**Hand-over after the customer visit: switch-pushing finger robot**

The customer wants a small battery-powered box that sits beside an existing wall switch or appliance button and presses it with a finger. Their users want to run old coffee machines, heaters and lights from a phone, over Bluetooth, without rewiring. It must also work by hand at the unit when no phone is near.

What it has to do:
- Push with 15 N over a stroke of 12 mm. A free stroke takes no more than 1 s.
- Reach button faces from 2 mm below to 8 mm above the surface that it is mounted on.
- Press with the finger's centre at least 7 mm ahead of the box, because switches have frames. The finger meets the button within 5 degrees of square, so that it doesn't skid.
- Survive being driven at full force against a button that is jammed.
- Last 15,000 presses.
- Let the user set both ends of the travel. The unit must still know its position after a battery change.

Limits:
- Box no more than 38 mm wide and deep, and 40 mm high with its mounting. No more than 52 mm deep with the finger.
- No more than 50 g with battery.
- Fixed to finished surfaces without drilling.
- Battery of a type sold in ordinary shops, changed without tools.
- Users change the pressing tip by hand.
- Indoors, -10 to 45 °C, IP30.

Volume is 200,000 a year. The customer makes small electromechanical components and will build this on its own lines. Two limits there: its moulds take no more than four side slides, and the assembly line has no stations for curing adhesive or welding plastic.

## Design

The hard part is the room. The finger pushes 15 N outside a box that nothing but its own mounting holds down, and the box has to hold a battery, a motor and a large reduction. A jammed button is an ordinary event, so I size the load path for motor stall and not for 15 N.

**Swing or slide**

A swinging lever is the simplest finger. Its last gear wheel needs about 8 mm inside the front face and the tip must be 7 mm outside, so the lever is at least 15 mm long. It then needs 15 N x 15 mm = 225 N mm. For 12 mm of stroke it swings asin(6/15) = 24 degrees each way, against the 5 allowed. A straight slide stays square, and a rack on a pinion of 4.5 mm radius needs far less torque. If 40% is lost to friction in the slide, the rack must deliver 15/0.6 = 25 N, which is 25 x 4.5 = 113 N mm. I take the slide.

The tip's axis lies 26 mm ahead of the middle of a 34.5 mm cube, 8.75 mm clear of its front. The pressing face travels from 9.15 mm above the mounting plane to 2.85 mm below it.

**Which cell**

AAA cells are 44.5 mm long and don't fit. A coin cell can't feed a motor that draws 0.7 A. A CR123A is 34.5 mm long, which leaves no room for contacts and walls in a 38 mm box. A CR2 lithium cell, 15.6 by 27 mm and 11 g, fits across the rear and suits the cold end better than an alkaline. It lies low, with the motor above it and the board under the roof: 15.6 + 8 + 0.8 = 24.4 mm of the 31.7 mm inside.

**Motor and train**

A 9 g hobby servo has about the right torque, but its case is some 23 mm long along its shaft. Beside a centred arm a 38 mm box leaves about 14 mm, and an off-centre arm would twist the mounting. So I build the train into a case of our own. The gears sit to the right of the arm, and the motor runs back to the left behind the rack.

The motor is a flat M20 can, 8 by 10 by 15 mm. Behind about 1 ohm of cell, fuse, bridge and shunt it stalls at 3/(3.3 + 1) = 0.7 A and 1.2 mN m. Four spur stages, 37/8 x 39/9 x 38/10 x 28/8, give 267:1. At 90% a stage the output is 1.2 x 267 x 0.66 = 0.21 N m. That is 47 N at the rack and, after the slide, at least 26 N at the tip. The rated push takes about half the stall torque. Unloaded, 14,000 rpm gives over 24 mm/s.

Stall also decides the gear materials. The last mesh carries 210/5.6 = 37 N on teeth 2.4 mm wide at module 0.4. That is 39 MPa before the tooth's form is counted and some 270 MPa in the output wheel with the load on one tooth's tip, and acetal yields at about 65. The last three gears are therefore 42CrMo4, moulded from metal powder and hardened; at this volume that beats cutting small compound gears one by one. The first gear's pinion carries only 4 N and is moulded in acetal. All run greased on two hardened pins, and the output gear also on a journal in the frame.

A hollow potentiometer sits on the D-shaped end of the output gear. The stroke turns it 12/4.5 rad = 153 degrees, less than one turn, so the position is absolute. An encoder on the motor would lose its count whenever the cell came out.

**One arm, through a slot**

The arm's beam, head and rack are one acetal moulding. A beam joined on outside the shell would put the joint close to where the bending is greatest. The head is 13.8 mm high and the slot 15.4, so the finished arm passes out from inside. The slot is also the stroke, the 3 mm beam and 0.2 mm at each end.

At stall the beam's root sees 26 N x 10 mm on a section modulus of 9.6 mm³, which is 27 MPa. A rack tooth sees about 50 MPa: 47 N at a height of 1.125 mm, on a root 1.19 mm thick and some 4.5 mm of engaged width. Two wings, 16.2 mm long, run in grooves of the gear case and stay fully engaged at both ends of the stroke.

The tip is nylon. Its T-shaped head slides into the arm from the side, and a sprung tongue clicks behind a pip, so it changes by hand.

**Built as a unit, then covered**

Both halves of the gear case are PA6 with 30% glass, for stiffness between the gear axes. The frame holds motor, potentiometer and left groove, the cover the outer pin ends and right groove. An ABS chassis forms the cell bay and backs up motor, sensor and board. It is screwed to the gear cover, and so helps to hold the drive when the push tilts it.

The shell is a single ABS moulding, open at the rear. Its outside is square and has a touch mark in the top, which takes four slides, the limit. Two halves would put a seam across visible faces. A touch leaf on the board presses against the roof under a 14 mm ring, so hand operation needs no hole.

Contacts and touch leaf are stamped from phosphor bronze and nickel-plated. Motor, pinion, potentiometer, pins, cell, screws and connectors are bought.

Seven thin leads end in two plugs, five ways for the drive and two for the cell. None moves with the arm.

Assembly starts with the motor in the frame. Idler pin, arm and gears follow from the right, with the output gear set mark to mark, and then the gear cover. Potentiometer, board and chassis complete a unit that can be run on the bench. The shell is then pushed over it and held by two screws, reached through the empty cell bay. Tip, cell, rear cover and foam pad come last. Nothing is cured or welded. To change the cell, the user pries the rear cover at a 7 mm notch and pulls a ribbon.

**Holding on without a hole**

The pad is 28 mm square and 1 mm thick. The push pulls on it 26 mm ahead of its middle: 15/28² + 6 x 15 x 26/28³ = 0.13 MPa at the front edge, and 0.22 MPa at 26 N. The base is flat over only 29.5 mm, so the pad can hardly grow.

**Check against the brief**

- Size: met, 34.5 by 34.5 by 35.5 mm with the pad (limit 38 by 38 by 40), and 47 mm deep with the arm (limit 52).
- Mass: met. I specify 43 g of the 50 allowed, my sum of the parts, with 5 g of it in the steel gears. It needs weighing.
- 15 N over 12 mm: met on a fresh cell, with 26 N at stall. I estimate 21 N on a part-used cell. At -10 °C it is to be tested.
- Free stroke: met, 12/24 = 0.5 s against 1 s. With the full load over the whole stroke and a part-used cell it comes close to 2 s.
- Button heights and clearance: met, +9.15 to -2.85 mm for +8 to -2, and 8.75 mm from the box to the tip's axis for 7. But a button 2 mm down is pressed in by 0.85 mm at most, less the arm's bending. The customer must say how far such buttons travel; if further, they need a longer tip. On a flush button the user must shorten the stroke, or the tip drives into the surface.
- Squareness: to be tested. Play in the guide gives 0.2/16.2 = 0.7 degrees; with the arm's bending I expect about 3.
- Jammed button: to be tested. Beam and gears hold a steady stall by calculation, at 27 of acetal's 65 MPa and 270 of the steel's 900 or so; the rack teeth have the thinnest margin, and next to none at 45 °C, where acetal yields at about 50 MPa. The blow of the spinning rotor comes on top and is still to be worked out. Before release the bridge must limit current and speed, or the rack must be made stronger.
- 15,000 presses: to be tested. At about 2 s each they add up to some 8 hours of running.
- Position after a cell change: met by the potentiometer. The two end settings are to be kept in the radio chip's flash memory, which needs no power; that comes with the software.
- Cell and tip changed without tools: to be tested, above all the force that opens the cover. Ordinary shops sell the CR2: met.
- Phone and hand control, and setting both ends of the travel: provided for on the board, to be tested with its software.
- Fixing without drilling: not met yet. The pad needs no holes, but its hold at stall and on textured or greasy surfaces isn't proven. Even the rated push exceeds the 0.08 MPa or so that such tape is commonly designed for under short loads. The box needs a wider foot, which at the full 38 mm square would bring that push to 0.05 MPa, and a lower stall force.
- IP30: missed. With the arm down, 12 mm of the slot's height is open, and a 2.5 mm probe reaches the guide. Before release the slot needs a flexible shutter that moves with the arm, since a stiff one would hit the roof, and the gear case's wall behind the rack must be lowered to let it run back over the board; probe, push, stroke time and touch are then to be tried with it in place. How the shutter is fixed to the arm, and how it turns back under the roof clear of the touch leaf, is still to be worked out, and the model has neither the shutter nor the lowered wall. Until then I state IP20: the slot is 8.2 mm wide and keeps out a 12.5 mm ball.
- Slides and assembly line: met, with four slides of four on the shell and no curing or welding.

How long a cell lasts isn't worked out, since it depends on the radio's standby current. There is no brake; only friction in the train holds the arm without power.

design.py (build123d, millimetres) builds the pieces and their assembly, and ends with product, the parts list, where each made piece names the folder of its shop programs. Its other words: bodies: what moves as one, the first standing still; joins: how the copies of a body hold; joints: a tree, each at 0 in the pose drawn; flexible: thin and springy; couples: gears, screws, belts and cables; cables: drawn only; order: each copy with the way it comes from, and how far; show: about six seconds of the product at work; stands: false if it is held, hung or bolted down; mounted: what a wall, door or bench holds; yearly: how many are made in a year; spec: the ratings, loads, sizes and flows of such a product; aside: pushed off its place meanwhile; drives: what moves each axis; tools: tool points with their payload. Part 1 of 2:

FILE: design.py
"""Switch-pushing finger robot: a cube that is stuck beside a button and presses it with a sliding arm.

A motor turns four spur stages, and the last gear's pinion moves a rack on the back of the arm.
Drive, arm, board and chassis are built and wired as one unit, over which the shell is pushed.
Heights are measured from the middle of the cube. The pieces of the drive are drawn in its side
view: their x is the cube's y, their y its height, and their z runs across the cube to the right.
"""

from math import acos, cos, degrees, pi, radians, sin, tan

from build123d import *


# Shell
CUBE = 34.5
EDGE_R = 2.5
SLOT_W, SLOT_H, SLOT_R = 8.2, 15.4, 0.6  # rises from the middle of the front
RING_D, RING_W, MARK_DEPTH, MARK_EDGE_R = 14, 0.8, 0.3, 0.15  # touch ring
SQUARE, SQUARE_R, SQUARE_W = 5, 1.8, 0.5  # touch mark within the ring
WALL, RIM_WALL, INNER_R = 1.4, 1.25, 0.8
DRAFT = 0.6
SHUT_OFF = 4  # lean of the edges along which a mould's parting steps
COVE, NOOK = 0.5, 0.6  # inside corners at the foot of a wall, and between two upright walls
POCKET_COVE, GROOVE_COVE = 0.3, 0.2  # no larger than the chamfers of what seats or slides there
LEAD_IN = 0.3
RIB = 1.1
POST_X, POST_Z, POST_D, POST_END, POST_PILOT, POST_FLOOR = 10.2, -11.6, 4.2, -8.5, 1.6, 0.4  # screw posts
CHEEK_L, CHEEK_H = 12, 1.8  # ribs that centre the drive behind the slot
FIT_PLAY, RAMP = 0.1, 0.6  # play and lead-in of the ribs that locate drive and board
HALF = CUBE / 2
SEAM = HALF - EDGE_R
FRONT = WALL - HALF
MOUTH = HALF - RIM_WALL
SLOPE, SHUT_SLOPE = tan(radians(DRAFT)), tan(radians(SHUT_OFF))

# Rear cover
NOTCH_W, NOTCH_L = 7, 1
LIP_L, LIP_T, LIP_PLAY, DISH_R = 2.5, 1.1, 0.1, 0.4
CATCH_X, CATCH_L, CATCH_Y = 7, 5, 13.4  # two beads on top, two hooks underneath
BEAD_H, HOOK_H, CATCH_RAMP, CATCH_LAND, CATCH_PLAY = 0.3, 0.5, 0.8, 0.25, 0.02
SWING = 20  # degrees that it can swing on its hooks, which are free at 17
LIP = MOUTH - LIP_PLAY

# Mounting pad
PAD, PAD_T, PAD_R = 28, 1, 2

# Arm, measured down from its top
STROKE, OVERRUN = 12, 0.2
ARM_TOP = 8.3
ARM_W, BEAM_H, BEAM_END = 7.2, 3, -13
HEAD_L, HEAD_H, REACH = 7.6, 13.8, 26
ARM_CORNER_R, ARM_EDGE_R, ARM_CROOK_R = 1.2, 1, 0.6
OVAL_W, OVAL_H, OVAL_Z, OVAL_EDGE_R, OVAL_FLOOR = 3.3, 7, -6.3, 0.3, 1.2
TEE_W, TEE_H, NECK_H = 4.8, 1.2, 1  # T-slot for the tip
WING_TOP, WING_T = 1.8, 1.2
WING_SPAN, SLIDER_H = 10.8, 18
BEAM_ROOT_R = 1.2  # under the beam's root, where the push bends it most
GUIDE_PLAY, GUIDE_LIP = 0.1, 0.9  # the wings run in two grooves of the gear case
RACK_TEETH, RACK_FIRST = 11, 1.5
WING_Y = FRONT + GUIDE_LIP + GUIDE_PLAY
LOWEST = BEAM_H + OVERRUN - ARM_TOP
HIGHEST = LOWEST + STROKE

# Tip
STEM_D, STEM_L, FOOT_D, FOOT_T, FOOT_EDGE_R, FOOT_BLEND = 2.8, 9, 5.8, 1.5, 0.2, 0.5
TEE_SIDE_GAP = 0.2
TEE_PLAY, NECK_PLAY, NECK_LEAD = 0.05, 0.1, 0.5
TONGUE_L, TONGUE_T, TONGUE_GAP, RIDGE_R = 2.6, 0.6, 0.6, 0.3  # the sprung nose of the T, with a ridge on its end
PIP_X, PIP_R, PIP_H, PIP_L = -1.5, 1, 0.25, 3  # across the T-slot's roof: it bends the tongue with 6 N, and the ridge clicks in behind it
TEE_ROOF = NECK_H + TEE_H

# Gear train: 37/8 x 39/9 x 38/10 x 28/8 = 267:1. The first gear is of acetal, the others of hardened steel; teeth, pins, journal and grooves are greased.
# At stall the four meshes carry 1, 4, 11 and 37 N: with the load on one tip, 30 MPa in the acetal pinion and 270 MPa in the output wheel.
# The steel gears run on harder pins, as in a metal-geared servo: at 10 MPa and 0.05 m/s at most, for some 8 hours in the product's life.
MODULE, LAST_MODULE, RACK_MODULE, PRESSURE_ANGLE = 0.3, 0.4, 0.5, 20
DEDENDUM, ROOT_R, BACKLASH = 1.25, 0.35, 0.2  # in modules
PINION_FORM, WHEEL_FORM, RACK_PINION_FORM = (0.5, 0.9, 0), (-0.5, 1, BACKLASH), (0, 0.9, BACKLASH / 2)  # shift, addendum and thinning in modules
MOTOR_TEETH = 8
FIRST_TEETH, SECOND_TEETH, THIRD_TEETH, OUTPUT_TEETH = (37, 9), (39, 10), (38, 8), (28, 18)  # wheel, pinion
FIRST_B, SECOND_B, THIRD_B, OUTPUT_B, RACK_PINION_B, MOTOR_PINION_B = 1.1, 1, 1, 2.4, 5.5, 2.2  # face widths
WHEEL_GAP, END_PLAY, TOOTH_LEAD = 0.3, 0.1, 0.2
GATES, GATE_R, OUTPUT_GATE_R, DIMPLE_D, DIMPLE_DEPTH = 3, 3.1, 3.9, 1.4, 0.3  # each wheel's gates lie in dimples, outside its thrust face
IDLER_PIN_D, IDLER_PIN_L, OUTPUT_PIN_D, OUTPUT_PIN_L = 1, 12, 1.5, 12
BORE_PLAY, PIN_PLAY, PIN_GRIP, PIN_CAP = 0.04, 0.02, 0.01, 0.9  # gears on their pins, pins in the cover, idler pin in the frame
MESH_SET = 0.04  # the tooth forces take up 0.05 to 0.07 of play, so the axes stand this much closer: the contact ratio stays over 1.2 under load
JOURNAL_D, JOURNAL_PLAY, COLLAR_D, COLLAR_H, FLOOR_T = 4.4, 0.1, 5.6, 0.2, 1.45  # the output gear's bearing in the floor of the frame's cup
CORE_IN, CORE_OUT, CORE_DEPTH, END_CORE_D, END_CORE_DEPTH = 1.5, 3, 6.9, 2, 5.5  # the output gear is cored from both ends
MARK_D, WHEEL_MARK_AT, FRAME_MARK_AT = 0.6, 4.5, 6.6  # timing marks
OUTPUT_AXIS = Vector(-6.4, 0)
IDLER_ANGLE, MOTOR_ANGLE = 47, 12  # from one axis to the next
RACK_PITCH = pi * RACK_MODULE
PINION_R = RACK_MODULE * OUTPUT_TEETH[1] / 2
RACK_ROOT = OUTPUT_AXIS.X - PINION_R - DEDENDUM * RACK_MODULE
IDLER_AXIS = OUTPUT_AXIS + Vector(LAST_MODULE * (OUTPUT_TEETH[0] + THIRD_TEETH[1]) / 2 - MESH_SET, 0).rotate(Axis.Z, IDLER_ANGLE)
MOTOR_AXIS = IDLER_AXIS + Vector(MODULE * (FIRST_TEETH[0] + MOTOR_TEETH) / 2 - MESH_SET, 0).rotate(Axis.Z, MOTOR_ANGLE)
OUTPUT_TURN = 180 - degrees((ARM_TOP - RACK_FIRST - 4 * RACK_PITCH) / PINION_R) + 180 / OUTPUT_TEETH[1]
PARKED_TURN = OUTPUT_TURN - degrees((HIGHEST + OVERRUN) / PINION_R)  # with the wings against the upper ends of their grooves

# Gear case, in two halves that meet at the arm's right side
CASE_WALL, PLATE_T, CASE_H, PLATE_END = 0.9, 1.1, 15.6, -4.6
SIDE_PLAY, TIP_ROOM = 0.15, 0.25
CASE_SCREW_Y, CASE_SCREW_Z, CASE_BOSS_D, CASE_BOSS_H = -8.4, 10.4, 3.6, 4.3
CASE_PILOT, CASE_CLEAR = 1.25, 1.8
PEG_D, PEG_L, PEG_PLAY, PEGS = 1.6, 3.6, 0.04, ((-7.6, -13.7), (9.2, 9.8))  # the pegs enter the cover before the pins do
PEG_FLOAT = 0.2  # each way, of the lower peg in its slot
PIN_BOSS_D, THRUST_D, THRUST_H = 3.4, 3, 0.15
GATE_TRACK_H = 0.1  # a ring in the cover's roof over the wheels' dimples, so that a gate's vestige of 0.5 runs free
SLEEVE_L, CRUSH_RIB_D, CRUSH_GRIP, SEAT_PLAY = 7, 0.8, 0.04, 0.08  # motor pocket
TIE_END, TIE_PILOT_L = 13.1, 4.6  # the boss on the cover's rear, to which the chassis is screwed
CATCH_W, CATCH_REACH = 6.5, 1  # the lip over the board's front edge
SPLIT = ARM_W / 2 + SIDE_PLAY
MOTOR_FACE = SPLIT - PLATE_T
GROOVE_FLOOR = WING_SPAN / 2 + GUIDE_PLAY
GROOVE_TOP = ARM_TOP + HIGHEST + OVERRUN - WING_TOP
RAIL_W = GUIDE_LIP + WING_T + 2 * GUIDE_PLAY + CASE_WALL
RAIL_BACK = GROOVE_FLOOR + PLATE_T
WEB_Y = OUTPUT_AXIS.X - PINION_R + RACK_MODULE + TIP_ROOM  # the wall behind the rack
WEB_BACK = WEB_Y + CASE_WALL
TIE_AT = (SPLIT + CASE_BOSS_D / 2, MOTOR_AXIS.Y)
SENSOR_FACE = -SPLIT - FLOOR_T
OUTPUT_FACE = SPLIT + END_PLAY + THRUST_H + OUTPUT_B  # the right face of each wheel
THIRD_FACE = OUTPUT_FACE + WHEEL_GAP + THIRD_B
SECOND_FACE = THIRD_FACE + WHEEL_GAP + SECOND_B
FIRST_FACE = SECOND_FACE + WHEEL_GAP + FIRST_B
CASE_END = FIRST_FACE + END_PLAY + THRUST_H + PLATE_T
COLLAR_FACE = OUTPUT_FACE - OUTPUT_B - RACK_PINION_B - COLLAR_H

# Motor, M20 frame
MOTOR_D, MOTOR_FLATS, MOTOR_L, MOTOR_CAP = 10, 8, 15, 1.6
MOTOR_BOSS_D, MOTOR_BOSS_H, SHAFT_D, SHAFT_L = 3.5, 0.7, 1, 8  # the mesh lies 6.5 from the bush, where the shaft gives 0.01
TAG_W, TAG_T, TAG_L, MOTOR_TAG_AT = 1, 0.2, 1.2, 3.4  # solder tags

# Position sensor, 10 mm hollow-shaft potentiometer
SENSOR_W, SENSOR_L, SENSOR_T, ROTOR_D = 10, 11, 2.2, 5.8
D_BORE, D_FLAT, D_PLAY = 4, 3.5, 0.04
SENSOR_TAG_AT, SENSOR_TAG_PITCH = 5, 2.5
SENSOR_FLOAT = 0.15  # it rides on the shaft, clear of its pocket; two ribs at its square end keep it from turning

# Cell, IEC CR15H270 (CR2), and the ribbon that pulls it out
CELL_D, CELL_L, CAN_L, CAN_R, POLE_D = 15.6, 27, 25.6, 0.6, 5.6
CELL_Y, CELL_Z, BAY_D = 7.9, -7.85, 16
RIBBON_W, RIBBON_T, RIBBON_WRAP, RIBBON_R, RIBBON_TAIL = 6, 0.1, 140, 0.3, 10

# Chassis
CHASSIS_END, CHASSIS_PLAY, BAY_WALL, END_WALL, TROUGH_END = 14, 0.1, 0.9, 1.3, 3
PANEL_T, PANEL_PLAY, GATE_ROOM = 1.1, 0.25, 0.55  # the panel's top edge carries the gate, and stands further from the cover's lip
WELL_D, WELL_FLOOR, WELL_CLEAR = 4.2, 1.2, 2.2  # screw wells
SHELF_W, SHELF_L, KEEPER_X, KEEPER_W = 8, 1.4, 10.5, 3  # a shelf under the board's rear edge and two keepers over it
FINGER_H, FINGER_ROOT_H, FINGER_PLAY, FORK_H, FORK_L = 2, 5, 0.04, 2.6, 1.4
TIE_SOCKET, TIE_HEAD_ROOM = 0.9, 3.4
BUTTON_X, LAMP_X, WINDOW_W = 6.5, 1.5, 2.2
SIGN_X, SIGN_Z, SIGN_L, SIGN_W, SIGN_H = 11, 3.5, 4, 0.9, 0.3  # plus and minus over the ends of the bay

# Cell contact: a hairpin between cell and shell. Its narrow crest stands proud of the leaf, and reaches the minus pole of a CR2
# to IEC 60086-2: a flat of 8.5 or more across, which lies up to 0.4 behind the sleeve's rim.
CONTACT_T, CONTACT_W, CONTACT_R, CONTACT_Y = 0.3, 11, 0.6, 13.7
LEG_L, TAB_W, TAB_L, TAB_HOLE = 8, 2.4, 8.8, 0.8
BARB_AT, BARB_L, BARB_H, BARB_GRIP = 3, 1.2, 0.3, 0.04
LEAF_L, LEAF_FREE, TAPER_FROM, TAPER_TO = 5.7, 10.5, 2.5, 5.2  # the taper is measured from the fold
CREST_W, CREST_SLOPE, CREST_R, CREST_RAMP_L, NOSE_L = 3, 20, 1, 1.1, 1.4

# Board and sockets (JST SH, 1 mm pitch)
BOARD_W, BOARD_T, BOARD_Z, BOARD_FRONT, BOARD_R, BOARD_PLAY = 31, 0.8, 12.4, -12, 0.5, 0.15
PIN_PITCH, SOCKET_D, SOCKET_H, SOCKET_WALL, PLUG_IN, PLUG_OUT = 1, 2.9, 4.25, 0.5, 3, 2
DRIVE_SOCKET, CELL_SOCKET, DRIVE_WAYS, CELL_WAYS = Vector(-8.6, 11.75), Vector(10.8, 11), 5, 2
BOARD_TOP = BOARD_Z + BOARD_T

# Touch spring: a leaf whose fold passes 0.4 under the shell's rim; the rim then rides up its back, and it presses on the roof with 0.4 N
SPRING_T, SPRING_W, SPRING_R, SPRING_FOLD_Y = 0.15, 6, 0.6, -3.2
SPRING_FOOT, SPRING_L, SPRING_LEAN, SPRING_FREE, SPRING_TAIL, NOSE_BEND = 6.4, 7, 2.5, 5, 0.8, 25

# Leads, 28 AWG, and their clips
LEAD_D, LEAD_BEND, LEAD_RUN = 0.6, 2, 1.85  # bend radius, and their height between motor and cell bay
CLIP_L, CLIP_W, CLIP_Y, CROSS_CLIPS, RISER_X, RISER_Z = 2.7, 2, -2.4, (-5, 5), 13.5, -4.5

# Thread-forming pan-head screws: thread, length, head, head's height
CASE_SCREW, CHASSIS_SCREW = (1.6, 5, 3, 1.3), (2, 6, 3.8, 1.65)

ON_Z = (Align.CENTER, Align.CENTER, Align.MIN)
UNDER_Z = (Align.CENTER, Align.CENTER, Align.MAX)
FROM_X = (Align.MIN, Align.CENTER)
FROM_Y = (Align.CENTER, Align.MIN)
RIGHT, LEFT, REAR, AHEAD, UP, DOWN = (1, 0, 0), (-1, 0, 0), (0, 1, 0), (0, -1, 0), (0, 0, 1), (0, 0, -1)
POSTS = [(side * POST_X, POST_Z) for side in (-1, 1)]
CASE_SCREWS = [(CASE_SCREW_Y, side * CASE_SCREW_Z) for side in (-1, 1)]


def across(y):
    """The plane at y, seen from the front; its normal points to the front."""
    return Plane.XZ.offset(-y)


def inside(y):
    """Half the shell's inner width at y."""
    return MOUTH - (SEAM - y) * SLOPE


def level(shapes, place, axis=Axis.Z):
    """Those of the edges or faces that lie wholly at this place along the axis."""
    return shapes.filter_by(lambda shape: all(abs(Vector(corner).dot(axis.direction) - place) < 1e-4 for corner in [shape.center(), *shape.vertices()]))


def tip_radius(teeth, form=WHEEL_FORM, module=MODULE):
    return module * (teeth / 2 + form[0] + form[1])


def root_radius(teeth, form=WHEEL_FORM, module=MODULE):
    return module * (teeth / 2 + form[0] - DEDENDUM)


def gear_outline(teeth, form, module=MODULE, z=0, less=0):
    """Involute spur gear with rounded roots at height z, one tooth on +x; less is taken off all round, for draft."""
    shift, _, thinning = form
    angle, blend = radians(PRESSURE_ANGLE), ROOT_R * module
    base, root, tip = module * teeth / 2 * cos(angle), root_radius(teeth, form, module) - less, tip_radius(teeth, form, module) - less
    foot = (pi / 2 + 2 * shift * tan(angle) - thinning) / teeth + tan(angle) - angle - less / base
    radii = [base + (tip - base) * share for share in (0, 0.15, 0.5, 1)]
    flank = [(r, foot - tan(acos(base / r)) + acos(base / r)) for r in radii]
    toe = foot + blend / (root + blend)

    def point(r, turn):
        return r * cos(turn), r * sin(turn)

    with BuildSketch(Plane.XY.offset(z)) as outline:
        with BuildLine():
            for k in range(teeth):
                middle, following = 2 * pi * k / teeth, 2 * pi * (k + 1) / teeth
                for side in (-1, 1):
                    Spline(*[point(r, middle + side * half) for r, half in flank])
                    run = Line(point(base, middle + side * foot), point(root + blend, middle + side * foot))
                    TangentArc(run @ 1, point(root, middle + side * toe), tangent=run % 1)
                ThreePointArc(*[point(tip, middle + side * flank[-1][1]) for side in (-1, 0, 1)])
                ThreePointArc(point(root, middle + toe), point(root, (middle + following) / 2), point(root, following - toe))
        make_face()
    return outline.sketch


def lead_in(d, way, size=LEAD_IN):
    """The chamfer at the mouth of a bore of d, which runs up (way 1) or down from the current place."""
    Cone(d / 2 + size, d / 2 - size / 2, 1.5 * size, rotation=(90 - 90 * way, 0, 0), align=ON_Z, mode=Mode.SUBTRACT)


def tooth_lead(tip, z, size=TOOTH_LEAD):
    """The ring that chamfers the lower ends of teeth, at height z."""
    with BuildPart() as ring:
        with BuildSketch(Plane.XZ):
            Polygon((tip - 2 * size, z - size), (tip + size, z - size), (tip + size, z + 2 * size), align=None)
        revolve(axis=Axis.Z)
    return ring.part


def meshed(turn, teeth, towards, mate_teeth):
    """The turn at which a mate, lying in the direction towards, meshes with a gear that stands at turn."""
    return towards + 180 - (180 - (towards - turn) * teeth) / mate_teeth


def catch_section(x, side, height, back, play=0.0):
    """Section at x of a catch on the cover's upper (side 1) or lower lip; back is the run of its rear flank."""
    crest, front, rear = side * (LIP + height + play), CATCH_Y - CATCH_LAND - play, CATCH_Y + play
    with BuildSketch(Plane.YZ.offset(x)) as section:
        Polygon((front - CATCH_RAMP, side * LIP), (rear + back, side * LIP), (rear, crest), (front, crest), align=None)
    return section.sketch


def shell_room():
    """The inside of the shell, without its posts and ribs"""
    with BuildPart() as room:
        with BuildSketch(across(SEAM)):
            RectangleRounded(2 * MOUTH, 2 * MOUTH, EDGE_R - RIM_WALL)
        extrude(amount=SEAM - FRONT, taper=DRAFT)
        fillet(room.faces().sort_by(Axis.Y)[0].edges(), INNER_R)
        # grooves for the cover's beads
        for side in (-1, 1):
            extrude(catch_section(side * CATCH_X, 1, BEAD_H, BEAD_H, CATCH_PLAY), amount=CATCH_L / 2 + LEAD_IN, both=True)
    return room.part


def arm_slot():
    """The slot in the front, through the wall and its inner rounding."""
    with BuildPart() as slot:
        with BuildSketch(across(FRONT + INNER_R + LEAD_IN)):
            RectangleRounded(SLOT_W, SLOT_H, SLOT_R, align=FROM_Y)
        extrude(amount=WALL + INNER_R + 2 * LEAD_IN)
    return slot.part


def make_shell():
    room, slot = shell_room(), arm_slot()
    with BuildPart() as shell:
        with Locations((0, -EDGE_R / 2, 0)):
            Box(CUBE, CUBE - EDGE_R, CUBE)
        fillet(shell.edges().filter_by(lambda edge: edge.center().Y < SEAM - WALL), EDGE_R)
        add(room, mode=Mode.SUBTRACT)
        add(slot, mode=Mode.SUBTRACT)
        # touch mark
        with BuildSketch(Plane.XY.offset(HALF)):
            Circle(RING_D / 2)
            Circle(RING_D / 2 - RING_W, mode=Mode.SUBTRACT)
            RectangleRounded(SQUARE, SQUARE, SQUARE_R)
            RectangleRounded(SQUARE - 2 * SQUARE_W, SQUARE - 2 * SQUARE_W, SQUARE_R - SQUARE_W, mode=Mode.SUBTRACT)
        extrude(amount=-MARK_DEPTH, mode=Mode.SUBTRACT)
        fillet(shell.edges().filter_by(lambda edge: edge.center().Z > HALF - MARK_EDGE_R / 2 and (edge.center() - Vector(0, 0, HALF)).length < RING_D / 2 + RING_W), MARK_EDGE_R)
        # windows for the cover's hooks, under the pad
        with BuildSketch(Plane.XY.offset(-HALF)):
            with Locations((0, CATCH_Y + CATCH_PLAY)):
                with GridLocations(2 * CATCH_X, 0, 2, 1):
                    RectangleRounded(CATCH_L + 2 * LEAD_IN, CATCH_RAMP + CATCH_LAND + 2 * CATCH_PLAY, LEAD_IN / 2, align=(Align.CENTER, Align.MAX))
        extrude(amount=WALL, mode=Mode.SUBTRACT)
        # posts for the chassis, each tied to the floor by a rib
        with BuildSketch(across(FRONT)):
            with Locations(*POSTS):
                Circle(POST_D / 2)
        extrude(amount=FRONT - POST_END, taper=DRAFT)
        with BuildSketch(across(FRONT)):
            with Locations(*POSTS):
                Rectangle(RIB, MOUTH + POST_Z, align=(Align.CENTER, Align.MAX))
        extrude(amount=FRONT - POST_END + WALL, taper=DRAFT)
        with BuildSketch(across(POST_END)):
            with Locations(*POSTS):
                Circle(POST_PILOT / 2)
        extrude(amount=POST_END - FRONT - POST_FLOOR, taper=DRAFT, mode=Mode.SUBTRACT)
        chamfer(shell.edges().filter_by(GeomType.CIRCLE).filter_by(lambda edge: abs(edge.radius - POST_PILOT / 2) < 1e-4 and abs(edge.center().Y - POST_END) < 1e-4), LEAD_IN)
        # cheeks that take the drive's rails between them
        with BuildSketch(across(FRONT)):
            with GridLocations(2 * (RAIL_BACK + FIT_PLAY) + RIB, 0, 2, 1):
                Rectangle(RIB, CHEEK_L)
        extrude(amount=-CHEEK_H, taper=DRAFT)
        crests = shell.edges().filter_by(Axis.Z).filter_by(lambda edge: abs(edge.center().Y - FRONT - CHEEK_H) < 1e-4)
        chamfer(crests.sort_by_distance((0, FRONT, 0))[:2], RAMP)
    return shell.part


def cover_dish():
    """The hollow of the rear cover, through its lip."""
    with BuildPart() as dish:
        with BuildSketch(across(-FRONT)):
            RectangleRounded(2 * (LIP - LIP_T), 2 * (LIP - LIP_T), DISH_R + LIP_PLAY)
        extrude(amount=EDGE_R - WALL + LIP_L, taper=-DRAFT)
        fillet(dish.faces().sort_by(Axis.Y)[-1].edges(), DISH_R)
    return dish.part


def swing_relief():
    """The wedge that is taken off the cover's lower edge, so that it pivots level with its hooks"""
    with BuildPart() as wedge:
        with BuildSketch(Plane.YZ):
            Polygon((SEAM, -MOUTH), (SEAM, -MOUTH - HALF), (SEAM + HALF * tan(radians(SWING)), -MOUTH - HALF), align=None)
        extrude(amount=CUBE, both=True)
    return wedge.part


def make_rear_cover():
    dish, relief = cover_dish(), swing_relief()
    with BuildPart() as cover:
        Box(CUBE, CUBE, CUBE)
        fillet(cover.edges(), EDGE_R)
        split(bisect_by=across(SEAM), keep=Keep.BOTTOM)
        add(relief, mode=Mode.SUBTRACT)
        # lip, broken off where the ends of the cell bay come through
        with BuildSketch(across(SEAM)):
            RectangleRounded(2 * LIP, 2 * LIP, EDGE_R - RIM_WALL)
            with Locations((0, CELL_Z + BAY_D / 2 + BAY_WALL + LEAD_IN)):
                with GridLocations(2 * LIP, 0, 2, 1):
                    Rectangle(2 * (END_WALL + LEAD_IN), CUBE, align=(Align.CENTER, Align.MAX), mode=Mode.SUBTRACT)
        extrude(amount=LIP_L)
        add(dish, mode=Mode.SUBTRACT)
        # the beads let go when the cover is pried; it then swings out of its hooks
        for x in (-CATCH_X, CATCH_X):
            extrude(catch_section(x, 1, BEAD_H, BEAD_H), amount=CATCH_L / 2, both=True)
            extrude(catch_section(x, -1, HOOK_H, 0), amount=CATCH_L / 2, both=True)
        # shoes behind the hooks lift the cover by the lip's play, into its beads' grooves
        with BuildSketch(Plane.XY.offset(-LIP)):
            with Locations((0, CATCH_Y)):
                with GridLocations(2 * CATCH_X, 0, 2, 1):
                    Rectangle(CATCH_L, SEAM - CATCH_Y, align=FROM_Y)
        extrude(amount=LIP - inside(CATCH_Y))
        # pry notch
        with BuildSketch(Plane.XY.offset(LIP)):
            with Locations((0, SEAM)):
                Rectangle(NOTCH_W, NOTCH_L, align=FROM_Y)
        extrude(amount=WALL, mode=Mode.SUBTRACT)
    return cover.part


def make_pad():
    with BuildPart() as pad:
        with BuildSketch():
            RectangleRounded(PAD, PAD, PAD_R)
        extrude(amount=PAD_T)
    return pad.part


def tee_slot():
    """The T-slot under the arm's head, open to the right."""
    with BuildPart() as slot:
        with Locations((-REACH, NECK_H - HEAD_H, -TONGUE_L - END_PLAY)):
            Box(TEE_W, TEE_H, ARM_W, align=(Align.CENTER, Align.MIN, Align.MIN))
        with Locations((-REACH, -HEAD_H - LEAD_IN, -STEM_D / 2)):
            Box(STEM_D + NECK_PLAY, NECK_H + LEAD_IN, ARM_W, align=(Align.CENTER, Align.MIN, Align.MIN))
        with Locations((-REACH, TEE_ROOF - HEAD_H + PIP_R - PIP_H, PIP_X)):
            Cylinder(PIP_R, PIP_L, rotation=(0, 90, 0), mode=Mode.SUBTRACT)
    return slot.part


def oval_pocket():
    """The pocket that cores out the arm's head from the right."""
    with BuildPart() as pocket:
        with BuildSketch(Plane.XY.offset(ARM_W / 2)):
            with Locations((-REACH, OVAL_Z)):
                SlotOverall(OVAL_H, OVAL_W, rotation=90)
        extrude(amount=OVAL_FLOOR - ARM_W, taper=DRAFT)
    return pocket.part


def make_arm():
    nose, crook = -REACH - HEAD_L / 2, -REACH + HEAD_L / 2
    flank = tan(radians(PRESSURE_ANGLE))
    tooth_h = RACK_MODULE * (1 + DEDENDUM)
    tooth_root = RACK_MODULE * (pi / 2 - BACKLASH / 2 + 2 * DEDENDUM * flank)
    slot, pocket = tee_slot(), oval_pocket()
    with BuildPart() as arm:
        # beam and head; the beam's rounded edges follow its root down into the slider
        with BuildSketch() as side_view:
            Polygon((nose, -HEAD_H), (crook, -HEAD_H), (crook, -BEAM_H), (WING_Y, -BEAM_H), (WING_Y, -2 * BEAM_H), (BEAM_END, -2 * BEAM_H), (BEAM_END, 0), (nose, 0), align=None)
            fillet(side_view.vertices().filter_by(lambda v: v.X < crook + 1 and v.Y != -BEAM_H), ARM_CORNER_R)
            fillet(side_view.vertices().sort_by_distance((crook, -BEAM_H, 0))[0], ARM_CROOK_R)
            fillet(side_view.vertices().sort_by_distance((WING_Y, -BEAM_H, 0))[0], BEAM_ROOT_R)
        extrude(amount=ARM_W / 2, both=True, taper=DRAFT)
        sides = arm.faces().filter_by(Plane.XY).edges()
        fillet(sides.filter_by(lambda edge: edge.center().X < BEAM_END - 1), ARM_EDGE_R)
        add(pocket, mode=Mode.SUBTRACT)
        fillet(arm.faces().sort_by(Axis.Z)[-1].inner_wires().edges(), OVAL_EDGE_R)
        add(slot, mode=Mode.SUBTRACT)
        # slider with its two wings
        with BuildSketch() as slider:
            with Locations((WING_Y, tooth_root / 2 - RACK_FIRST)):
                Rectangle(RACK_ROOT - WING_Y, SLIDER_H + tooth_root / 2 - RACK_FIRST, align=(Align.MIN, Align.MAX))
            with Locations(*[(RACK_ROOT + tooth_h / 2, -RACK_FIRST - k * RACK_PITCH) for k in range(RACK_TEETH)]):
                Trapezoid(tooth_root, tooth_h, 90 - PRESSURE_ANGLE, rotation=-90)  # rack
            fillet(level(slider.vertices(), RACK_ROOT, Axis.X).sort_by(Axis.Y)[1:-1], ROOT_R * RACK_MODULE)
        extrude(amount=ARM_W / 2, both=True)
        chamfer(arm.edges().group_by(Axis.X)[-1].group_by(Axis.Z)[0], LEAD_IN)  # the teeth clear the cove in the gear frame
        with BuildSketch():
            with Locations((WING_Y, -SLIDER_H)):
                RectangleRounded(WING_T, SLIDER_H - WING_TOP, LEAD_IN, align=Align.MIN)
        extrude(amount=WING_SPAN / 2, both=True)
        ends = arm.faces().sort_by(Axis.Z)
        chamfer(ends[0].edges() + ends[-1].edges(), TOOTH_LEAD)
    return arm.part


def make_tip():
    """Its origin lies on the stem's axis, at the underside of the arm."""
    tongue_top = TEE_ROOF - PIP_H - TEE_PLAY
    tongue_under, shoulder = tongue_top - TONGUE_T, NECK_H + TEE_PLAY
    with BuildPart() as tip:
        # neck of the T, flush with the arm's right side, and cut away under the tongue
        with BuildSketch(Plane.XZ) as neck:
            with Locations((-STEM_D / 2, 0)):
                Rectangle(STEM_D / 2 + ARM_W / 2, tongue_under, align=Align.MIN)
            fillet(neck.vertices().sort_by_distance((ARM_W, 0, 0))[0], ARM_EDGE_R)
            with Locations((-STEM_D / 2, tongue_under - TONGUE_GAP / 2)):
                SlotOverall(STEM_D, TONGUE_GAP, mode=Mode.SUBTRACT)
        extrude(amount=STEM_D / 2, both=True)
        chamfer(tip.edges().filter_by(Axis.Z).group_by(Axis.X)[0], NECK_LEAD)
        # head of the T: its solid part takes the push, its nose is the tongue
        with BuildSketch(Plane.XZ):
            Polygon((ARM_W / 2, shoulder), (ARM_W / 2, TEE_ROOF), (0, TEE_ROOF), (-NECK_LEAD, tongue_top), (-TONGUE_L, tongue_top),
                    (-TONGUE_L, tongue_under), (0, tongue_under), (NECK_LEAD, shoulder), align=None)
            with Locations((RIDGE_R - TONGUE_L, tongue_top)):
                Circle(RIDGE_R)
        extrude(amount=TEE_W / 2 - TEE_SIDE_GAP, both=True)
        # stem and foot
        with BuildSketch(Plane.XZ) as half_section:
            Polygon((0, -STEM_L - FOOT_T), (FOOT_D / 2, -STEM_L - FOOT_T), (FOOT_D / 2, -STEM_L), (STEM_D / 2, -STEM_L), (STEM_D / 2, 0), (0, 0), align=None)
            fillet(half_section.vertices().group_by(Axis.X)[-1], FOOT_EDGE_R)
            fillet(half_section.vertices().sort_by_distance((STEM_D / 2, -STEM_L, 0))[0], FOOT_BLEND)
        revolve(axis=Axis.Z)
    return tip.part


def gate_dimples(radius):
    """The dimples under z = 0 in which a wheel's gates tear off."""
    with BuildPart() as dimples:
        with PolarLocations(radius, GATES, start_angle=180 / GATES):
            Cone(DIMPLE_D / 2 - DIMPLE_DEPTH / 2, DIMPLE_D / 2, DIMPLE_DEPTH, align=UNDER_Z)
    return dimples.part


def compound_gear(teeth, face, length, pin, pinion_module=MODULE):
    """A wheel under z = 0 with its pinion below it, turning on a pin"""
    dimples, ends = gate_dimples(GATE_R), tooth_lead(tip_radius(teeth[1], PINION_FORM, pinion_module), -length)
    with BuildPart() as gear:
        extrude(gear_outline(teeth[1], PINION_FORM, pinion_module, -face), amount=length - face, dir=(0, 0, -1))
        add(ends, mode=Mode.SUBTRACT)
        extrude(gear_outline(teeth[0], WHEEL_FORM), amount=face, dir=(0, 0, -1))
        add(dimples, mode=Mode.SUBTRACT)
        Cylinder((pin + BORE_PLAY) / 2, length, align=UNDER_Z, mode=Mode.SUBTRACT)
        with Locations((0, 0, -length)):
            lead_in(pin + BORE_PLAY, 1)
    return gear.part


def make_first_gear():
    return compound_gear(FIRST_TEETH, FIRST_B, FIRST_FACE - THIRD_FACE - END_PLAY, IDLER_PIN_D)


def make_second_gear():
    return compound_gear(SECOND_TEETH, SECOND_B, SECOND_FACE - OUTPUT_FACE - END_PLAY, OUTPUT_PIN_D)


def make_third_gear():
    return compound_gear(THIRD_TEETH, THIRD_B, THIRD_FACE - SPLIT - END_PLAY, IDLER_PIN_D, LAST_MODULE)


def d_outline(play, z):
    """The D of the position sensor's rotor at height z, less play."""
    with BuildSketch(Plane.XY.offset(z)) as outline:
        Circle((D_BORE - play) / 2)
        with Locations((D_FLAT - (D_BORE + play) / 2, 0)):
            Rectangle(D_BORE, D_BORE, align=FROM_X, mode=Mode.SUBTRACT)
    return outline.sketch


def output_cores():
    """The output gear's hollows in the wheel's face: the deep ring, the gates' dimples, the pin's bore, and the timing mark over the D's flat."""
    dimples, draft = gate_dimples(OUTPUT_GATE_R), CORE_DEPTH * SLOPE
    with BuildPart() as cores:
        with BuildSketch(Plane.XZ) as ring:
            Polygon((CORE_IN, 0), (CORE_IN + draft, -CORE_DEPTH), (CORE_OUT - draft, -CORE_DEPTH), (CORE_OUT, 0), align=None)
            fillet(ring.vertices().group_by(Axis.Y)[0], TOOTH_LEAD)
        revolve(axis=Axis.Z)
        add(dimples)
        Cylinder((OUTPUT_PIN_D + BORE_PLAY) / 2, OUTPUT_FACE + OUTPUT_PIN_L + END_PLAY - CASE_END, align=UNDER_Z)
        Cone(OUTPUT_PIN_D / 2 - LEAD_IN, (OUTPUT_PIN_D + BORE_PLAY) / 2 + LEAD_IN, 2 * LEAD_IN, align=UNDER_Z)
        with Locations((WHEEL_MARK_AT, 0, 0)):
            Cylinder(MARK_D / 2, MARK_DEPTH, align=UNDER_Z)
    return cores.part


def make_output_gear():
    """Wheel, rack pinion, journal and the D end for the position sensor, under z = 0"""
    shoulder, journal_end = COLLAR_FACE - OUTPUT_FACE, SENSOR_FACE + END_PLAY - OUTPUT_FACE
    cores, ends = output_cores(), tooth_lead(tip_radius(OUTPUT_TEETH[1], RACK_PINION_FORM, RACK_MODULE), shoulder + COLLAR_H, 2 * TOOTH_LEAD)
    with BuildPart() as gear:
        extrude(d_outline(D_PLAY, journal_end), amount=SENSOR_T + END_PLAY, dir=(0, 0, -1))
        chamfer(gear.faces().sort_by(Axis.Z)[0].edges(), LEAD_IN)
        with Locations((0, 0, shoulder)):
            Cylinder((JOURNAL_D - JOURNAL_PLAY) / 2, shoulder - journal_end, align=UNDER_Z)
            Cylinder(COLLAR_D / 2, COLLAR_H, align=ON_Z)
        with BuildSketch(Plane.XY.offset(journal_end - SENSOR_T - END_PLAY)):
            Circle(END_CORE_D / 2)
        extrude(amount=END_CORE_DEPTH, taper=DRAFT, mode=Mode.SUBTRACT)
        loft([gear_outline(OUTPUT_TEETH[1], RACK_PINION_FORM, RACK_MODULE, -OUTPUT_B - run, run * SLOPE) for run in (0, RACK_PINION_B)], ruled=True)
        add(ends, mode=Mode.SUBTRACT)
        extrude(gear_outline(OUTPUT_TEETH[0], WHEEL_FORM, LAST_MODULE), amount=OUTPUT_B, dir=(0, 0, -1))
        add(cores, mode=Mode.SUBTRACT)
    return gear.part


def flatted(grow, z=0.0, at=(0, 0)):
    """The motor's outline at height z, grown all round."""
    with BuildSketch(Plane.XY.offset(z)) as outline:
        with Locations(at):
            Circle(MOTOR_D / 2 + grow)
            Rectangle(2 * MOTOR_D, MOTOR_FLATS + 2 * grow, mode=Mode.INTERSECT)
    return outline.sketch


def sensor_outline(grow, z=0.0, at=(0, 0)):
    """The position sensor's outline at height z, grown all round: round at the rear, square at the front."""
    with BuildSketch(Plane.XY.offset(z)) as outline:
        with Locations(at):
            Circle(SENSOR_W / 2 + grow)
            Rectangle(SENSOR_L - SENSOR_W / 2 + grow, SENSOR_W + 2 * grow, align=(Align.MAX, Align.CENTER))
    return outline.sketch


OUTPUT_ROOM = tip_radius(SECOND_TEETH[0]) + TIP_ROOM
IDLER_ROOM = tip_radius(THIRD_TEETH[0]) + TIP_ROOM
MOTOR_ROOM = MOTOR_BOSS_D / 2 + LEAD_IN
PINION_ROOM = PINION_R + RACK_MODULE + TIP_ROOM
SLEEVE = SEAT_PLAY + CASE_WALL + SLEEVE_L * SLOPE  # from the motor to the outside of its pocket


def case_plate(z, front):
    """Outline of the plates on which the halves of the gear case meet, from front rearward."""
    with BuildSketch(Plane.XY.offset(z)) as outline:
        with Locations(OUTPUT_AXIS):
            Circle(OUTPUT_ROOM + CASE_WALL)
        with Locations(IDLER_AXIS):
            Circle(IDLER_ROOM + CASE_WALL)
        with Locations(MOTOR_AXIS):
            RectangleRounded(MOTOR_D + 2 * SLEEVE, MOTOR_FLATS + 2 * SLEEVE, CASE_WALL)
        with Locations((front, -CASE_H)):
            Rectangle(PLATE_END - front, CASE_H + BOARD_Z, align=Align.MIN)
            Rectangle(WEB_BACK - front, 2 * CASE_H, align=Align.MIN)
        with Locations((front, MOTOR_AXIS.Y)):
            Rectangle(MOTOR_AXIS.X - front, BOARD_Z - MOTOR_AXIS.Y, align=Align.MIN)  # the board lies on this edge
        with Locations((front, 0)):
            Rectangle(CUBE, CUBE, align=(Align.MAX, Align.CENTER), mode=Mode.SUBTRACT)
    return outline.sketch


def rail_outline(z):
    """A guide rail from the side, its front corners clear of the shell's inner rounding."""
    with BuildSketch(Plane.XY.offset(z)) as outline:
        with Locations((FRONT, 0)):
            Rectangle(RAIL_W, 2 * CASE_H, align=FROM_X)
        chamfer(outline.vertices().group_by(Axis.X)[0], INNER_R)
    return outline.sketch


def slide_room():
    """The room of the arm's slider with both guide grooves, whose upper ends park it."""
    with BuildPart() as room:
        with Locations((WING_Y + WING_T / 2, GROOVE_TOP, 0)):
            Box(WING_T + 2 * GUIDE_PLAY, CUBE, 2 * GROOVE_FLOOR, align=(Align.CENTER, Align.MAX, Align.CENTER))
        fillet(room.edges().filter_by(Axis.Y), GROOVE_COVE)
        with BuildSketch(Plane.XY.offset(SPLIT)):
            with Locations((WEB_Y, 0)):
                Rectangle(WEB_Y + HALF, CUBE, align=(Align.MAX, Align.CENTER))
        extrude(amount=-2 * SPLIT, taper=DRAFT)
        fillet(level(room.edges(), -SPLIT).sort_by(Axis.X)[-1], COVE)
    return room.part


def frame_bores():
    """The pinion's cup with the journal's boss in it, the idler pin's seat and the screws' pilot holes, all open to the right."""
    with BuildPart() as bores:
        with BuildSketch(Plane.XY.offset(SPLIT)):
            with Locations(OUTPUT_AXIS):
                Circle(PINION_ROOM)
        extrude(amount=-2 * SPLIT, taper=DRAFT)
        with BuildSketch(Plane.XY.offset(-SPLIT)):
            with Locations(OUTPUT_AXIS):
                Circle(JOURNAL_D / 2 + PLATE_T)
        extrude(amount=SPLIT + COLLAR_FACE - END_PLAY, taper=DRAFT, mode=Mode.SUBTRACT)
        fillet(level(bores.edges(), -SPLIT), COVE)
        with Locations(Pos(Z=COLLAR_FACE - END_PLAY) * Pos(OUTPUT_AXIS)):
            Cylinder(JOURNAL_D / 2, COLLAR_FACE - END_PLAY - SENSOR_FACE, align=UNDER_Z)
            Cone(JOURNAL_D / 2, JOURNAL_D / 2 + LEAD_IN, LEAD_IN, align=UNDER_Z)
        for places, d, depth in (([IDLER_AXIS], IDLER_PIN_D - PIN_GRIP, SPLIT + IDLER_PIN_L - CASE_END), (CASE_SCREWS, CASE_PILOT, CASE_BOSS_H)):
            with Locations(Pos(Z=SPLIT)), Locations(*places):
                Cylinder(d / 2, depth, align=UNDER_Z)
                Cone(d / 2, d / 2 + LEAD_IN, LEAD_IN, align=UNDER_Z)
    return bores.part


def lead_clip(z):
    """Two prongs on the rim of the position sensor's pocket, at height z; its three leads are pressed in between them."""
    with BuildSketch(Plane.XY.offset(z)) as prongs:
        with Locations(OUTPUT_AXIS):
            Circle(PINION_ROOM + CASE_WALL - (MOTOR_FACE - z) * SLOPE)
            Circle(SENSOR_W / 2 + SENSOR_FLOAT, mode=Mode.SUBTRACT)
        with Locations((OUTPUT_AXIS.X, LEAD_RUN)):
            Rectangle(SENSOR_W, LEAD_D + 2 * CASE_WALL, align=FROM_X, mode=Mode.INTERSECT)
            Rectangle(SENSOR_W, LEAD_D, align=FROM_X, mode=Mode.SUBTRACT)
    return prongs.sketch


def between_ends(top):
    """All that lies under height top between the frame's two ends, which lean inward for the mould's shut-off."""
    run = HALF * SHUT_SLOPE
    with BuildPart() as span:
        with BuildSketch(Plane.YZ):
            Polygon((-CASE_H, top), (run - CASE_H, top - HALF), (CASE_H - run, top - HALF), (CASE_H, top), align=None)
        extrude(amount=CUBE, both=True)
    return span.part


def footed(walls):
    """Walls under the frame's plate, with a cove round their foot that ends at the plate's edge."""
    with BuildPart() as block:
        add(walls)
        with Locations((0, 0, MOTOR_FACE)):
            Box(2 * CUBE, 2 * CUBE, PLATE_T, align=ON_Z)
        fillet(level(block.faces(), MOTOR_FACE)[0].inner_wires().edges().filter_by(lambda edge: edge.center().X > WEB_Y), COVE)
        extrude(case_plate(SPLIT, FRONT), amount=HALF, dir=(0, 0, -1), mode=Mode.INTERSECT)
    return block.part


def guide_block():
    """The frame's web, left rail, cup and screw bosses, still solid."""
    depth, floor = MOTOR_FACE - SENSOR_FACE, Plane.XY.offset(MOTOR_FACE)
    rail_ends, web_ends = between_ends(-SPLIT), between_ends(MOTOR_FACE)
    with BuildPart() as rail:
        extrude(rail_outline(-SPLIT), amount=RAIL_BACK - SPLIT, dir=(0, 0, -1))
        add(rail_ends, mode=Mode.INTERSECT)
    with BuildPart() as block:
        with BuildSketch(floor):
            with Locations((FRONT + RAIL_W / 2, 0)):
                Rectangle(WEB_BACK - FRONT - RAIL_W / 2, 2 * CASE_H, align=FROM_X)
        extrude(amount=-depth, taper=DRAFT)
        add(web_ends, mode=Mode.INTERSECT)
        fillet(level(block.edges(), SENSOR_FACE).sort_by(Axis.X)[-1], COVE + CASE_WALL)
        add(rail.part)
        fillet(level(level(block.edges(), SENSOR_FACE), FRONT + RAIL_W, Axis.X), NOOK)
        extrude(sensor_outline(PINION_ROOM + CASE_WALL - SENSOR_W / 2, MOTOR_FACE, OUTPUT_AXIS), amount=depth + SENSOR_T, dir=(0, 0, -1), taper=DRAFT)
        fillet(block.edges(Select.NEW), NOOK)
        with BuildSketch(floor):
            with Locations(*CASE_SCREWS):
                Circle(CASE_BOSS_D / 2)
        extrude(amount=PLATE_T - CASE_BOSS_H, taper=DRAFT)
        fillet(block.edges(Select.NEW).group_by(Axis.Z)[-1], NOOK)
    return block.part

def frame_pockets():
    """The pockets of position sensor and motor, open to the left."""
    with BuildPart() as pockets:
        extrude(sensor_outline(SENSOR_FLOAT, SENSOR_FACE, OUTPUT_AXIS), amount=SENSOR_T, dir=(0, 0, -1))
        fillet(level(pockets.edges(), SENSOR_FACE), POCKET_COVE)
        extrude(flatted(SEAT_PLAY + SLEEVE_L * SLOPE, MOTOR_FACE - SLEEVE_L, MOTOR_AXIS), amount=SLEEVE_L, dir=(0, 0, 1), taper=DRAFT)
        fillet(pockets.edges(Select.LAST).group_by(Axis.Z)[1], NOOK)
        fillet(level(pockets.edges(), MOTOR_FACE), POCKET_COVE)
        extrude(flatted(SEAT_PLAY + SLEEVE_L * SLOPE + LEAD_IN, MOTOR_FACE - SLEEVE_L, MOTOR_AXIS), amount=2 * LEAD_IN, dir=(0, 0, 1), taper=45)
    return pockets.part


def make_gear_frame():
    """Left half of the gear case, with the left groove and the pockets of motor and position sensor"""
    room, bores, pockets, rim = slide_room(), frame_bores(), frame_pockets(), SENSOR_FACE - SENSOR_T
    with BuildPart() as sleeve:
        extrude(flatted(SLEEVE, MOTOR_FACE, MOTOR_AXIS), amount=SLEEVE_L, dir=(0, 0, -1), taper=DRAFT)
    with BuildPart() as pin_boss:
        with BuildSketch(Plane.XY.offset(MOTOR_FACE)):
            with Locations(IDLER_AXIS):
                Circle(PIN_BOSS_D / 2)
        extrude(amount=CASE_END - IDLER_PIN_L - PLATE_T - MOTOR_FACE, taper=DRAFT)
    walls = [footed(part) for part in (guide_block(), sleeve.part, pin_boss.part)]
    with BuildPart() as frame:
        add(walls)
        add(pockets, mode=Mode.SUBTRACT)
        # two crush ribs for the position sensor, and the clip for its leads
        with Locations((OUTPUT_AXIS.X - SENSOR_TAG_AT, OUTPUT_AXIS.Y, SENSOR_FACE)):
            with GridLocations(0, SENSOR_W + CRUSH_RIB_D - 2 * CRUSH_GRIP, 1, 2):
                Cylinder(CRUSH_RIB_D / 2, SENSOR_T - LEAD_IN, align=UNDER_Z)
        extrude(lead_clip(rim), amount=CLIP_L, dir=(0, 0, -1))
        # lip over the board's front edge
        with BuildSketch(Plane.XY.offset(SPLIT)) as lip:
            with Locations((WEB_Y, BOARD_TOP + FIT_PLAY)):
                Rectangle(CASE_WALL + BOARD_PLAY + CATCH_REACH, RIB, align=Align.MIN)
            chamfer(lip.vertices().group_by(Axis.X)[-1].sort_by(Axis.Y)[0], RAMP)
        extrude(amount=-CATCH_W, taper=DRAFT / 2)
        # crush ribs on the motor's flats, and the seat of its boss
        with Locations(Pos(Z=MOTOR_FACE) * Pos(MOTOR_AXIS)):
            with GridLocations(MOTOR_FLATS / 2, MOTOR_FLATS + CRUSH_RIB_D - 2 * CRUSH_GRIP, 2, 2):
                Cylinder(CRUSH_RIB_D / 2, SLEEVE_L - 2, align=UNDER_Z)
            Cylinder((MOTOR_BOSS_D + PEG_PLAY) / 2, PLATE_T, align=ON_Z, mode=Mode.SUBTRACT)
            lead_in(MOTOR_BOSS_D + PEG_PLAY, 1)
        add(room, mode=Mode.SUBTRACT)
        add(bores, mode=Mode.SUBTRACT)
        # timing mark: the output wheel's mark points at it when the arm is parked
        with Locations(Pos(Z=SPLIT) * Pos(OUTPUT_AXIS) * Rot(0, 0, PARKED_TURN) * Pos(FRAME_MARK_AT, 0)):
            Cylinder(MARK_D / 2, MARK_DEPTH, align=UNDER_Z, mode=Mode.SUBTRACT)
        with BuildSketch(Plane.XY.offset(SPLIT)):
            with Locations(*PEGS):
                Circle(PEG_D / 2)
        extrude(amount=PEG_L)
        chamfer(frame.edges().group_by(Axis.Z)[-1], LEAD_IN)
    return frame.part


DRUMS = [  # axis, radius and roof of the chambers of the gear cover
    (OUTPUT_AXIS, OUTPUT_ROOM, SECOND_FACE + END_PLAY + THRUST_H),
    (IDLER_AXIS, IDLER_ROOM, FIRST_FACE + END_PLAY + THRUST_H),
    (MOTOR_AXIS, MOTOR_ROOM, MOTOR_FACE + SHAFT_L + TIP_ROOM),
]


def gear_chambers():
    """The room of the gears under the gear cover, with the thrust faces and the seats of both pins."""
    with BuildPart() as chambers:
        for (axis, radius, roof), pin in zip(DRUMS, (OUTPUT_PIN_D, IDLER_PIN_D, None)):
            with BuildSketch(Plane.XY.offset(SPLIT)):
                with Locations(axis):
                    Circle(radius)
            extrude(amount=roof - SPLIT, taper=DRAFT)
            if pin:
                with Locations(Pos(Z=roof - THRUST_H) * Pos(axis)):
                    Cylinder(THRUST_D / 2, THRUST_H, align=ON_Z, mode=Mode.SUBTRACT)
                    Cylinder((pin + PIN_PLAY) / 2, CASE_END + END_PLAY + THRUST_H - roof, align=ON_Z)
                    Cone((pin + PIN_PLAY) / 2 + LEAD_IN, (pin + PIN_PLAY) / 2, LEAD_IN, align=ON_Z)
                with BuildSketch(Plane.XY.offset(roof)):
                    with Locations(axis):
                        Circle(GATE_R + DIMPLE_D / 2)
                        Circle(GATE_R - DIMPLE_D / 2, mode=Mode.SUBTRACT)
                extrude(amount=GATE_TRACK_H)
    return chambers.part


def tie_pilot():
    """The pilot hole for the screw that ties the chassis to the gear cover, from the rear."""
    with BuildPart() as hole:
        with Locations(Plane.YZ.offset(TIE_END)), Locations(TIE_AT[::-1]):
            Cylinder(CASE_PILOT / 2, 2 * TIE_PILOT_L)
            Cone(CASE_PILOT / 2, CASE_PILOT / 2 + LEAD_IN, LEAD_IN, align=UNDER_Z)
            Cylinder(CASE_PILOT / 2 + LEAD_IN, HALF, align=ON_Z)
    return hole.part


def peg_holes(grow):
    """The gear cover's round hole and slot for the frame's pegs, grown all round."""
    lower, upper = map(Vector, PEGS)
    with BuildSketch(Plane.XY.offset(SPLIT)) as holes:
        with Locations(upper):
            Circle((PEG_D + PEG_PLAY) / 2 + grow)
        with Locations(lower):
            SlotCenterToCenter(2 * PEG_FLOAT, PEG_D + PEG_PLAY + 2 * grow, rotation=(upper - lower).get_angle(Vector(RIGHT)))
    return holes.sketch


def make_gear_cover():
    """Right half of the gear case, with the right groove and the outer ends of both pins"""
    plate_top = Plane.XY.offset(SPLIT + PLATE_T)
    room, chambers, pilot = slide_room(), gear_chambers(), tie_pilot()
    with BuildPart() as cover:
        extrude(case_plate(SPLIT, FRONT + RAIL_W / 2), amount=PLATE_T, dir=(0, 0, 1))
        extrude(rail_outline(SPLIT), amount=RAIL_BACK - SPLIT, dir=(0, 0, 1))
        for axis, radius, roof in DRUMS:
            with BuildSketch(plate_top):
                with Locations(axis):
                    Circle(radius + CASE_WALL)
            extrude(amount=roof - SPLIT, taper=DRAFT)
        for axis, _, roof in DRUMS[:2]:
            with Locations(Pos(Z=roof) * Pos(axis)):
                Cylinder(PIN_BOSS_D / 2, CASE_END + PIN_CAP - roof, align=ON_Z)
        # tie boss, through which the chassis takes the tilt of the push
        with BuildSketch(Plane.XY.offset(SPLIT)):
            with Locations(MOTOR_AXIS):
                Rectangle(TIE_END - MOTOR_AXIS.X, CASE_BOSS_D, align=FROM_X)
        extrude(amount=CASE_BOSS_D, taper=DRAFT)
        add(pilot, mode=Mode.SUBTRACT)
        add(room, mode=Mode.SUBTRACT)
        add(chambers, mode=Mode.SUBTRACT)
        with Locations(Pos(Z=SPLIT)), Locations(*CASE_SCREWS):
            Cylinder(CASE_CLEAR / 2, PLATE_T, align=ON_Z, mode=Mode.SUBTRACT)
        # the upper peg, the nearer one to the idler pin, locates the cover; the lower one, in a slot that points at it, only keeps the cover from turning
        for grow, depth, taper in ((0, PLATE_T, 0), (LEAD_IN, 1.5 * LEAD_IN, 45)):
            extrude(peg_holes(grow), amount=depth, taper=taper, dir=(0, 0, 1), mode=Mode.SUBTRACT)
    return cover.part


CHASSIS_HALF = inside(CHASSIS_END) - CHASSIS_PLAY
TROUGH_R = BAY_D / 2 + BAY_WALL
CHANNEL_W = CONTACT_W + 2 * (BARB_H - BARB_GRIP)
PANEL_TOP = LIP - LIP_T - GATE_ROOM


def bay_block(radius, half_length, floor):
    """A block round the cell, half round at the front, with draft up to its square rear end."""
    rise = (CHASSIS_END - CELL_Y) * SLOPE
    with BuildPart() as block:
        with BuildSketch(Plane.YZ):
            with BuildLine():
                front = CenterArc((CELL_Y, CELL_Z), radius, 90, 180)
                Polyline(front @ 1, (CHASSIS_END, CELL_Z - radius - rise), (CHASSIS_END, CELL_Z + radius + rise), front @ 0)
            make_face()
        extrude(amount=HALF, both=True)
        with BuildSketch(across(CHASSIS_END)):
            with Locations((0, floor)):
                RectangleRounded(2 * half_length, CUBE, EDGE_R - RIM_WALL, align=FROM_Y)
        extrude(amount=CUBE, taper=DRAFT, mode=Mode.INTERSECT)
    return block.part


def underside():
    """The chassis's underside, which rises toward the front for the mould's shut-off; its normal points up."""
    return Plane((0, CHASSIS_END, -CHASSIS_HALF), x_dir=RIGHT, z_dir=(0, SHUT_SLOPE, 1))


def cell_bay():
    """The cell's bay, open to the rear and underneath, with the two screw wells and the notches for the contacts' folds."""
    half_length = CHASSIS_HALF - END_WALL
    bay = bay_block(BAY_D / 2, half_length, -HALF)
    with BuildPart() as opening:
        with BuildSketch(across(CHASSIS_END)):
            with Locations((0, -HALF)):
                Rectangle(2 * half_length, HALF + CELL_Z, align=FROM_Y)
        extrude(amount=CHASSIS_END - TROUGH_END, taper=DRAFT)
        fillet(level(opening.edges(), TROUGH_END, Axis.Y).filter_by(Axis.Z), COVE)
    with BuildPart() as room:
        add(bay)
        fillet(room.edges().filter_by(lambda edge: abs(edge.center().X) > CELL_L / 2 and edge.center().Y < CHASSIS_END - COVE), COVE)
        add(opening.part)
        with BuildSketch(across(POST_END + WELL_FLOOR)):
            with Locations(*POSTS):
                Circle(WELL_D / 2)
        extrude(amount=POST_END + WELL_FLOOR - CELL_Y, taper=-DRAFT)
        with Locations((0, CONTACT_Y, CELL_Z)):
            Box(CUBE, CHASSIS_END - CONTACT_Y, CHANNEL_W, align=(Align.CENTER, Align.MIN, Align.CENTER))
        split(bisect_by=underside())
    return room.part


def contact_place(side):
    """Where a contact lies: its origin on the floor of the channel, at the rear edge of the bay's end wall."""
    return Rot(0, 90 - 90 * side, 0) * Pos(inside(CONTACT_Y) - CHASSIS_PLAY - CONTACT_T, CONTACT_Y, side * CELL_Z) * Rot(0, 0, -DRAFT)


def finger(x, z, size, root_y, tip_y, face=None):
    """A rib that reaches forward; its tip has a lead-in on the side that face points to."""
    with BuildPart() as blade:
        with BuildSketch(across(tip_y)):
            with Locations((x, z)):
                Rectangle(*size)
        extrude(amount=tip_y - root_y, taper=-DRAFT)
        if face:
            chamfer(blade.faces().sort_by(Axis.Y)[0].edges().sort_by(Axis((0, 0, 0), face))[-1], min(RAMP, min(size) / 2))
    return blade.part


def motor_finger():
    """The finger behind the motor, over its boss and tags; it deepens toward its root."""
    top, tip_y = MOTOR_AXIS.Y + MOTOR_FLATS / 2, MOTOR_AXIS.X + MOTOR_BOSS_D / 2
    blade = finger(MOTOR_FACE - MOTOR_L - FINGER_PLAY - RIB / 2, top - FINGER_ROOT_H / 2, (RIB, FINGER_ROOT_H), CHASSIS_END, tip_y, RIGHT)
    with BuildPart() as bracket:
        add(blade)
        split(bisect_by=Plane((0, tip_y, top - FINGER_H), z_dir=(0, FINGER_ROOT_H - FINGER_H, CHASSIS_END - tip_y)))
    return bracket.part


def tie_head_room():
    """The counterbore for the tie screw's head in the chassis's panel."""
    with BuildPart() as room:
        with BuildSketch(across(TIE_END + PANEL_T)):
            with Locations(TIE_AT):
                Circle(TIE_HEAD_ROOM / 2)
        extrude(amount=-PANEL_T)
    return room.part
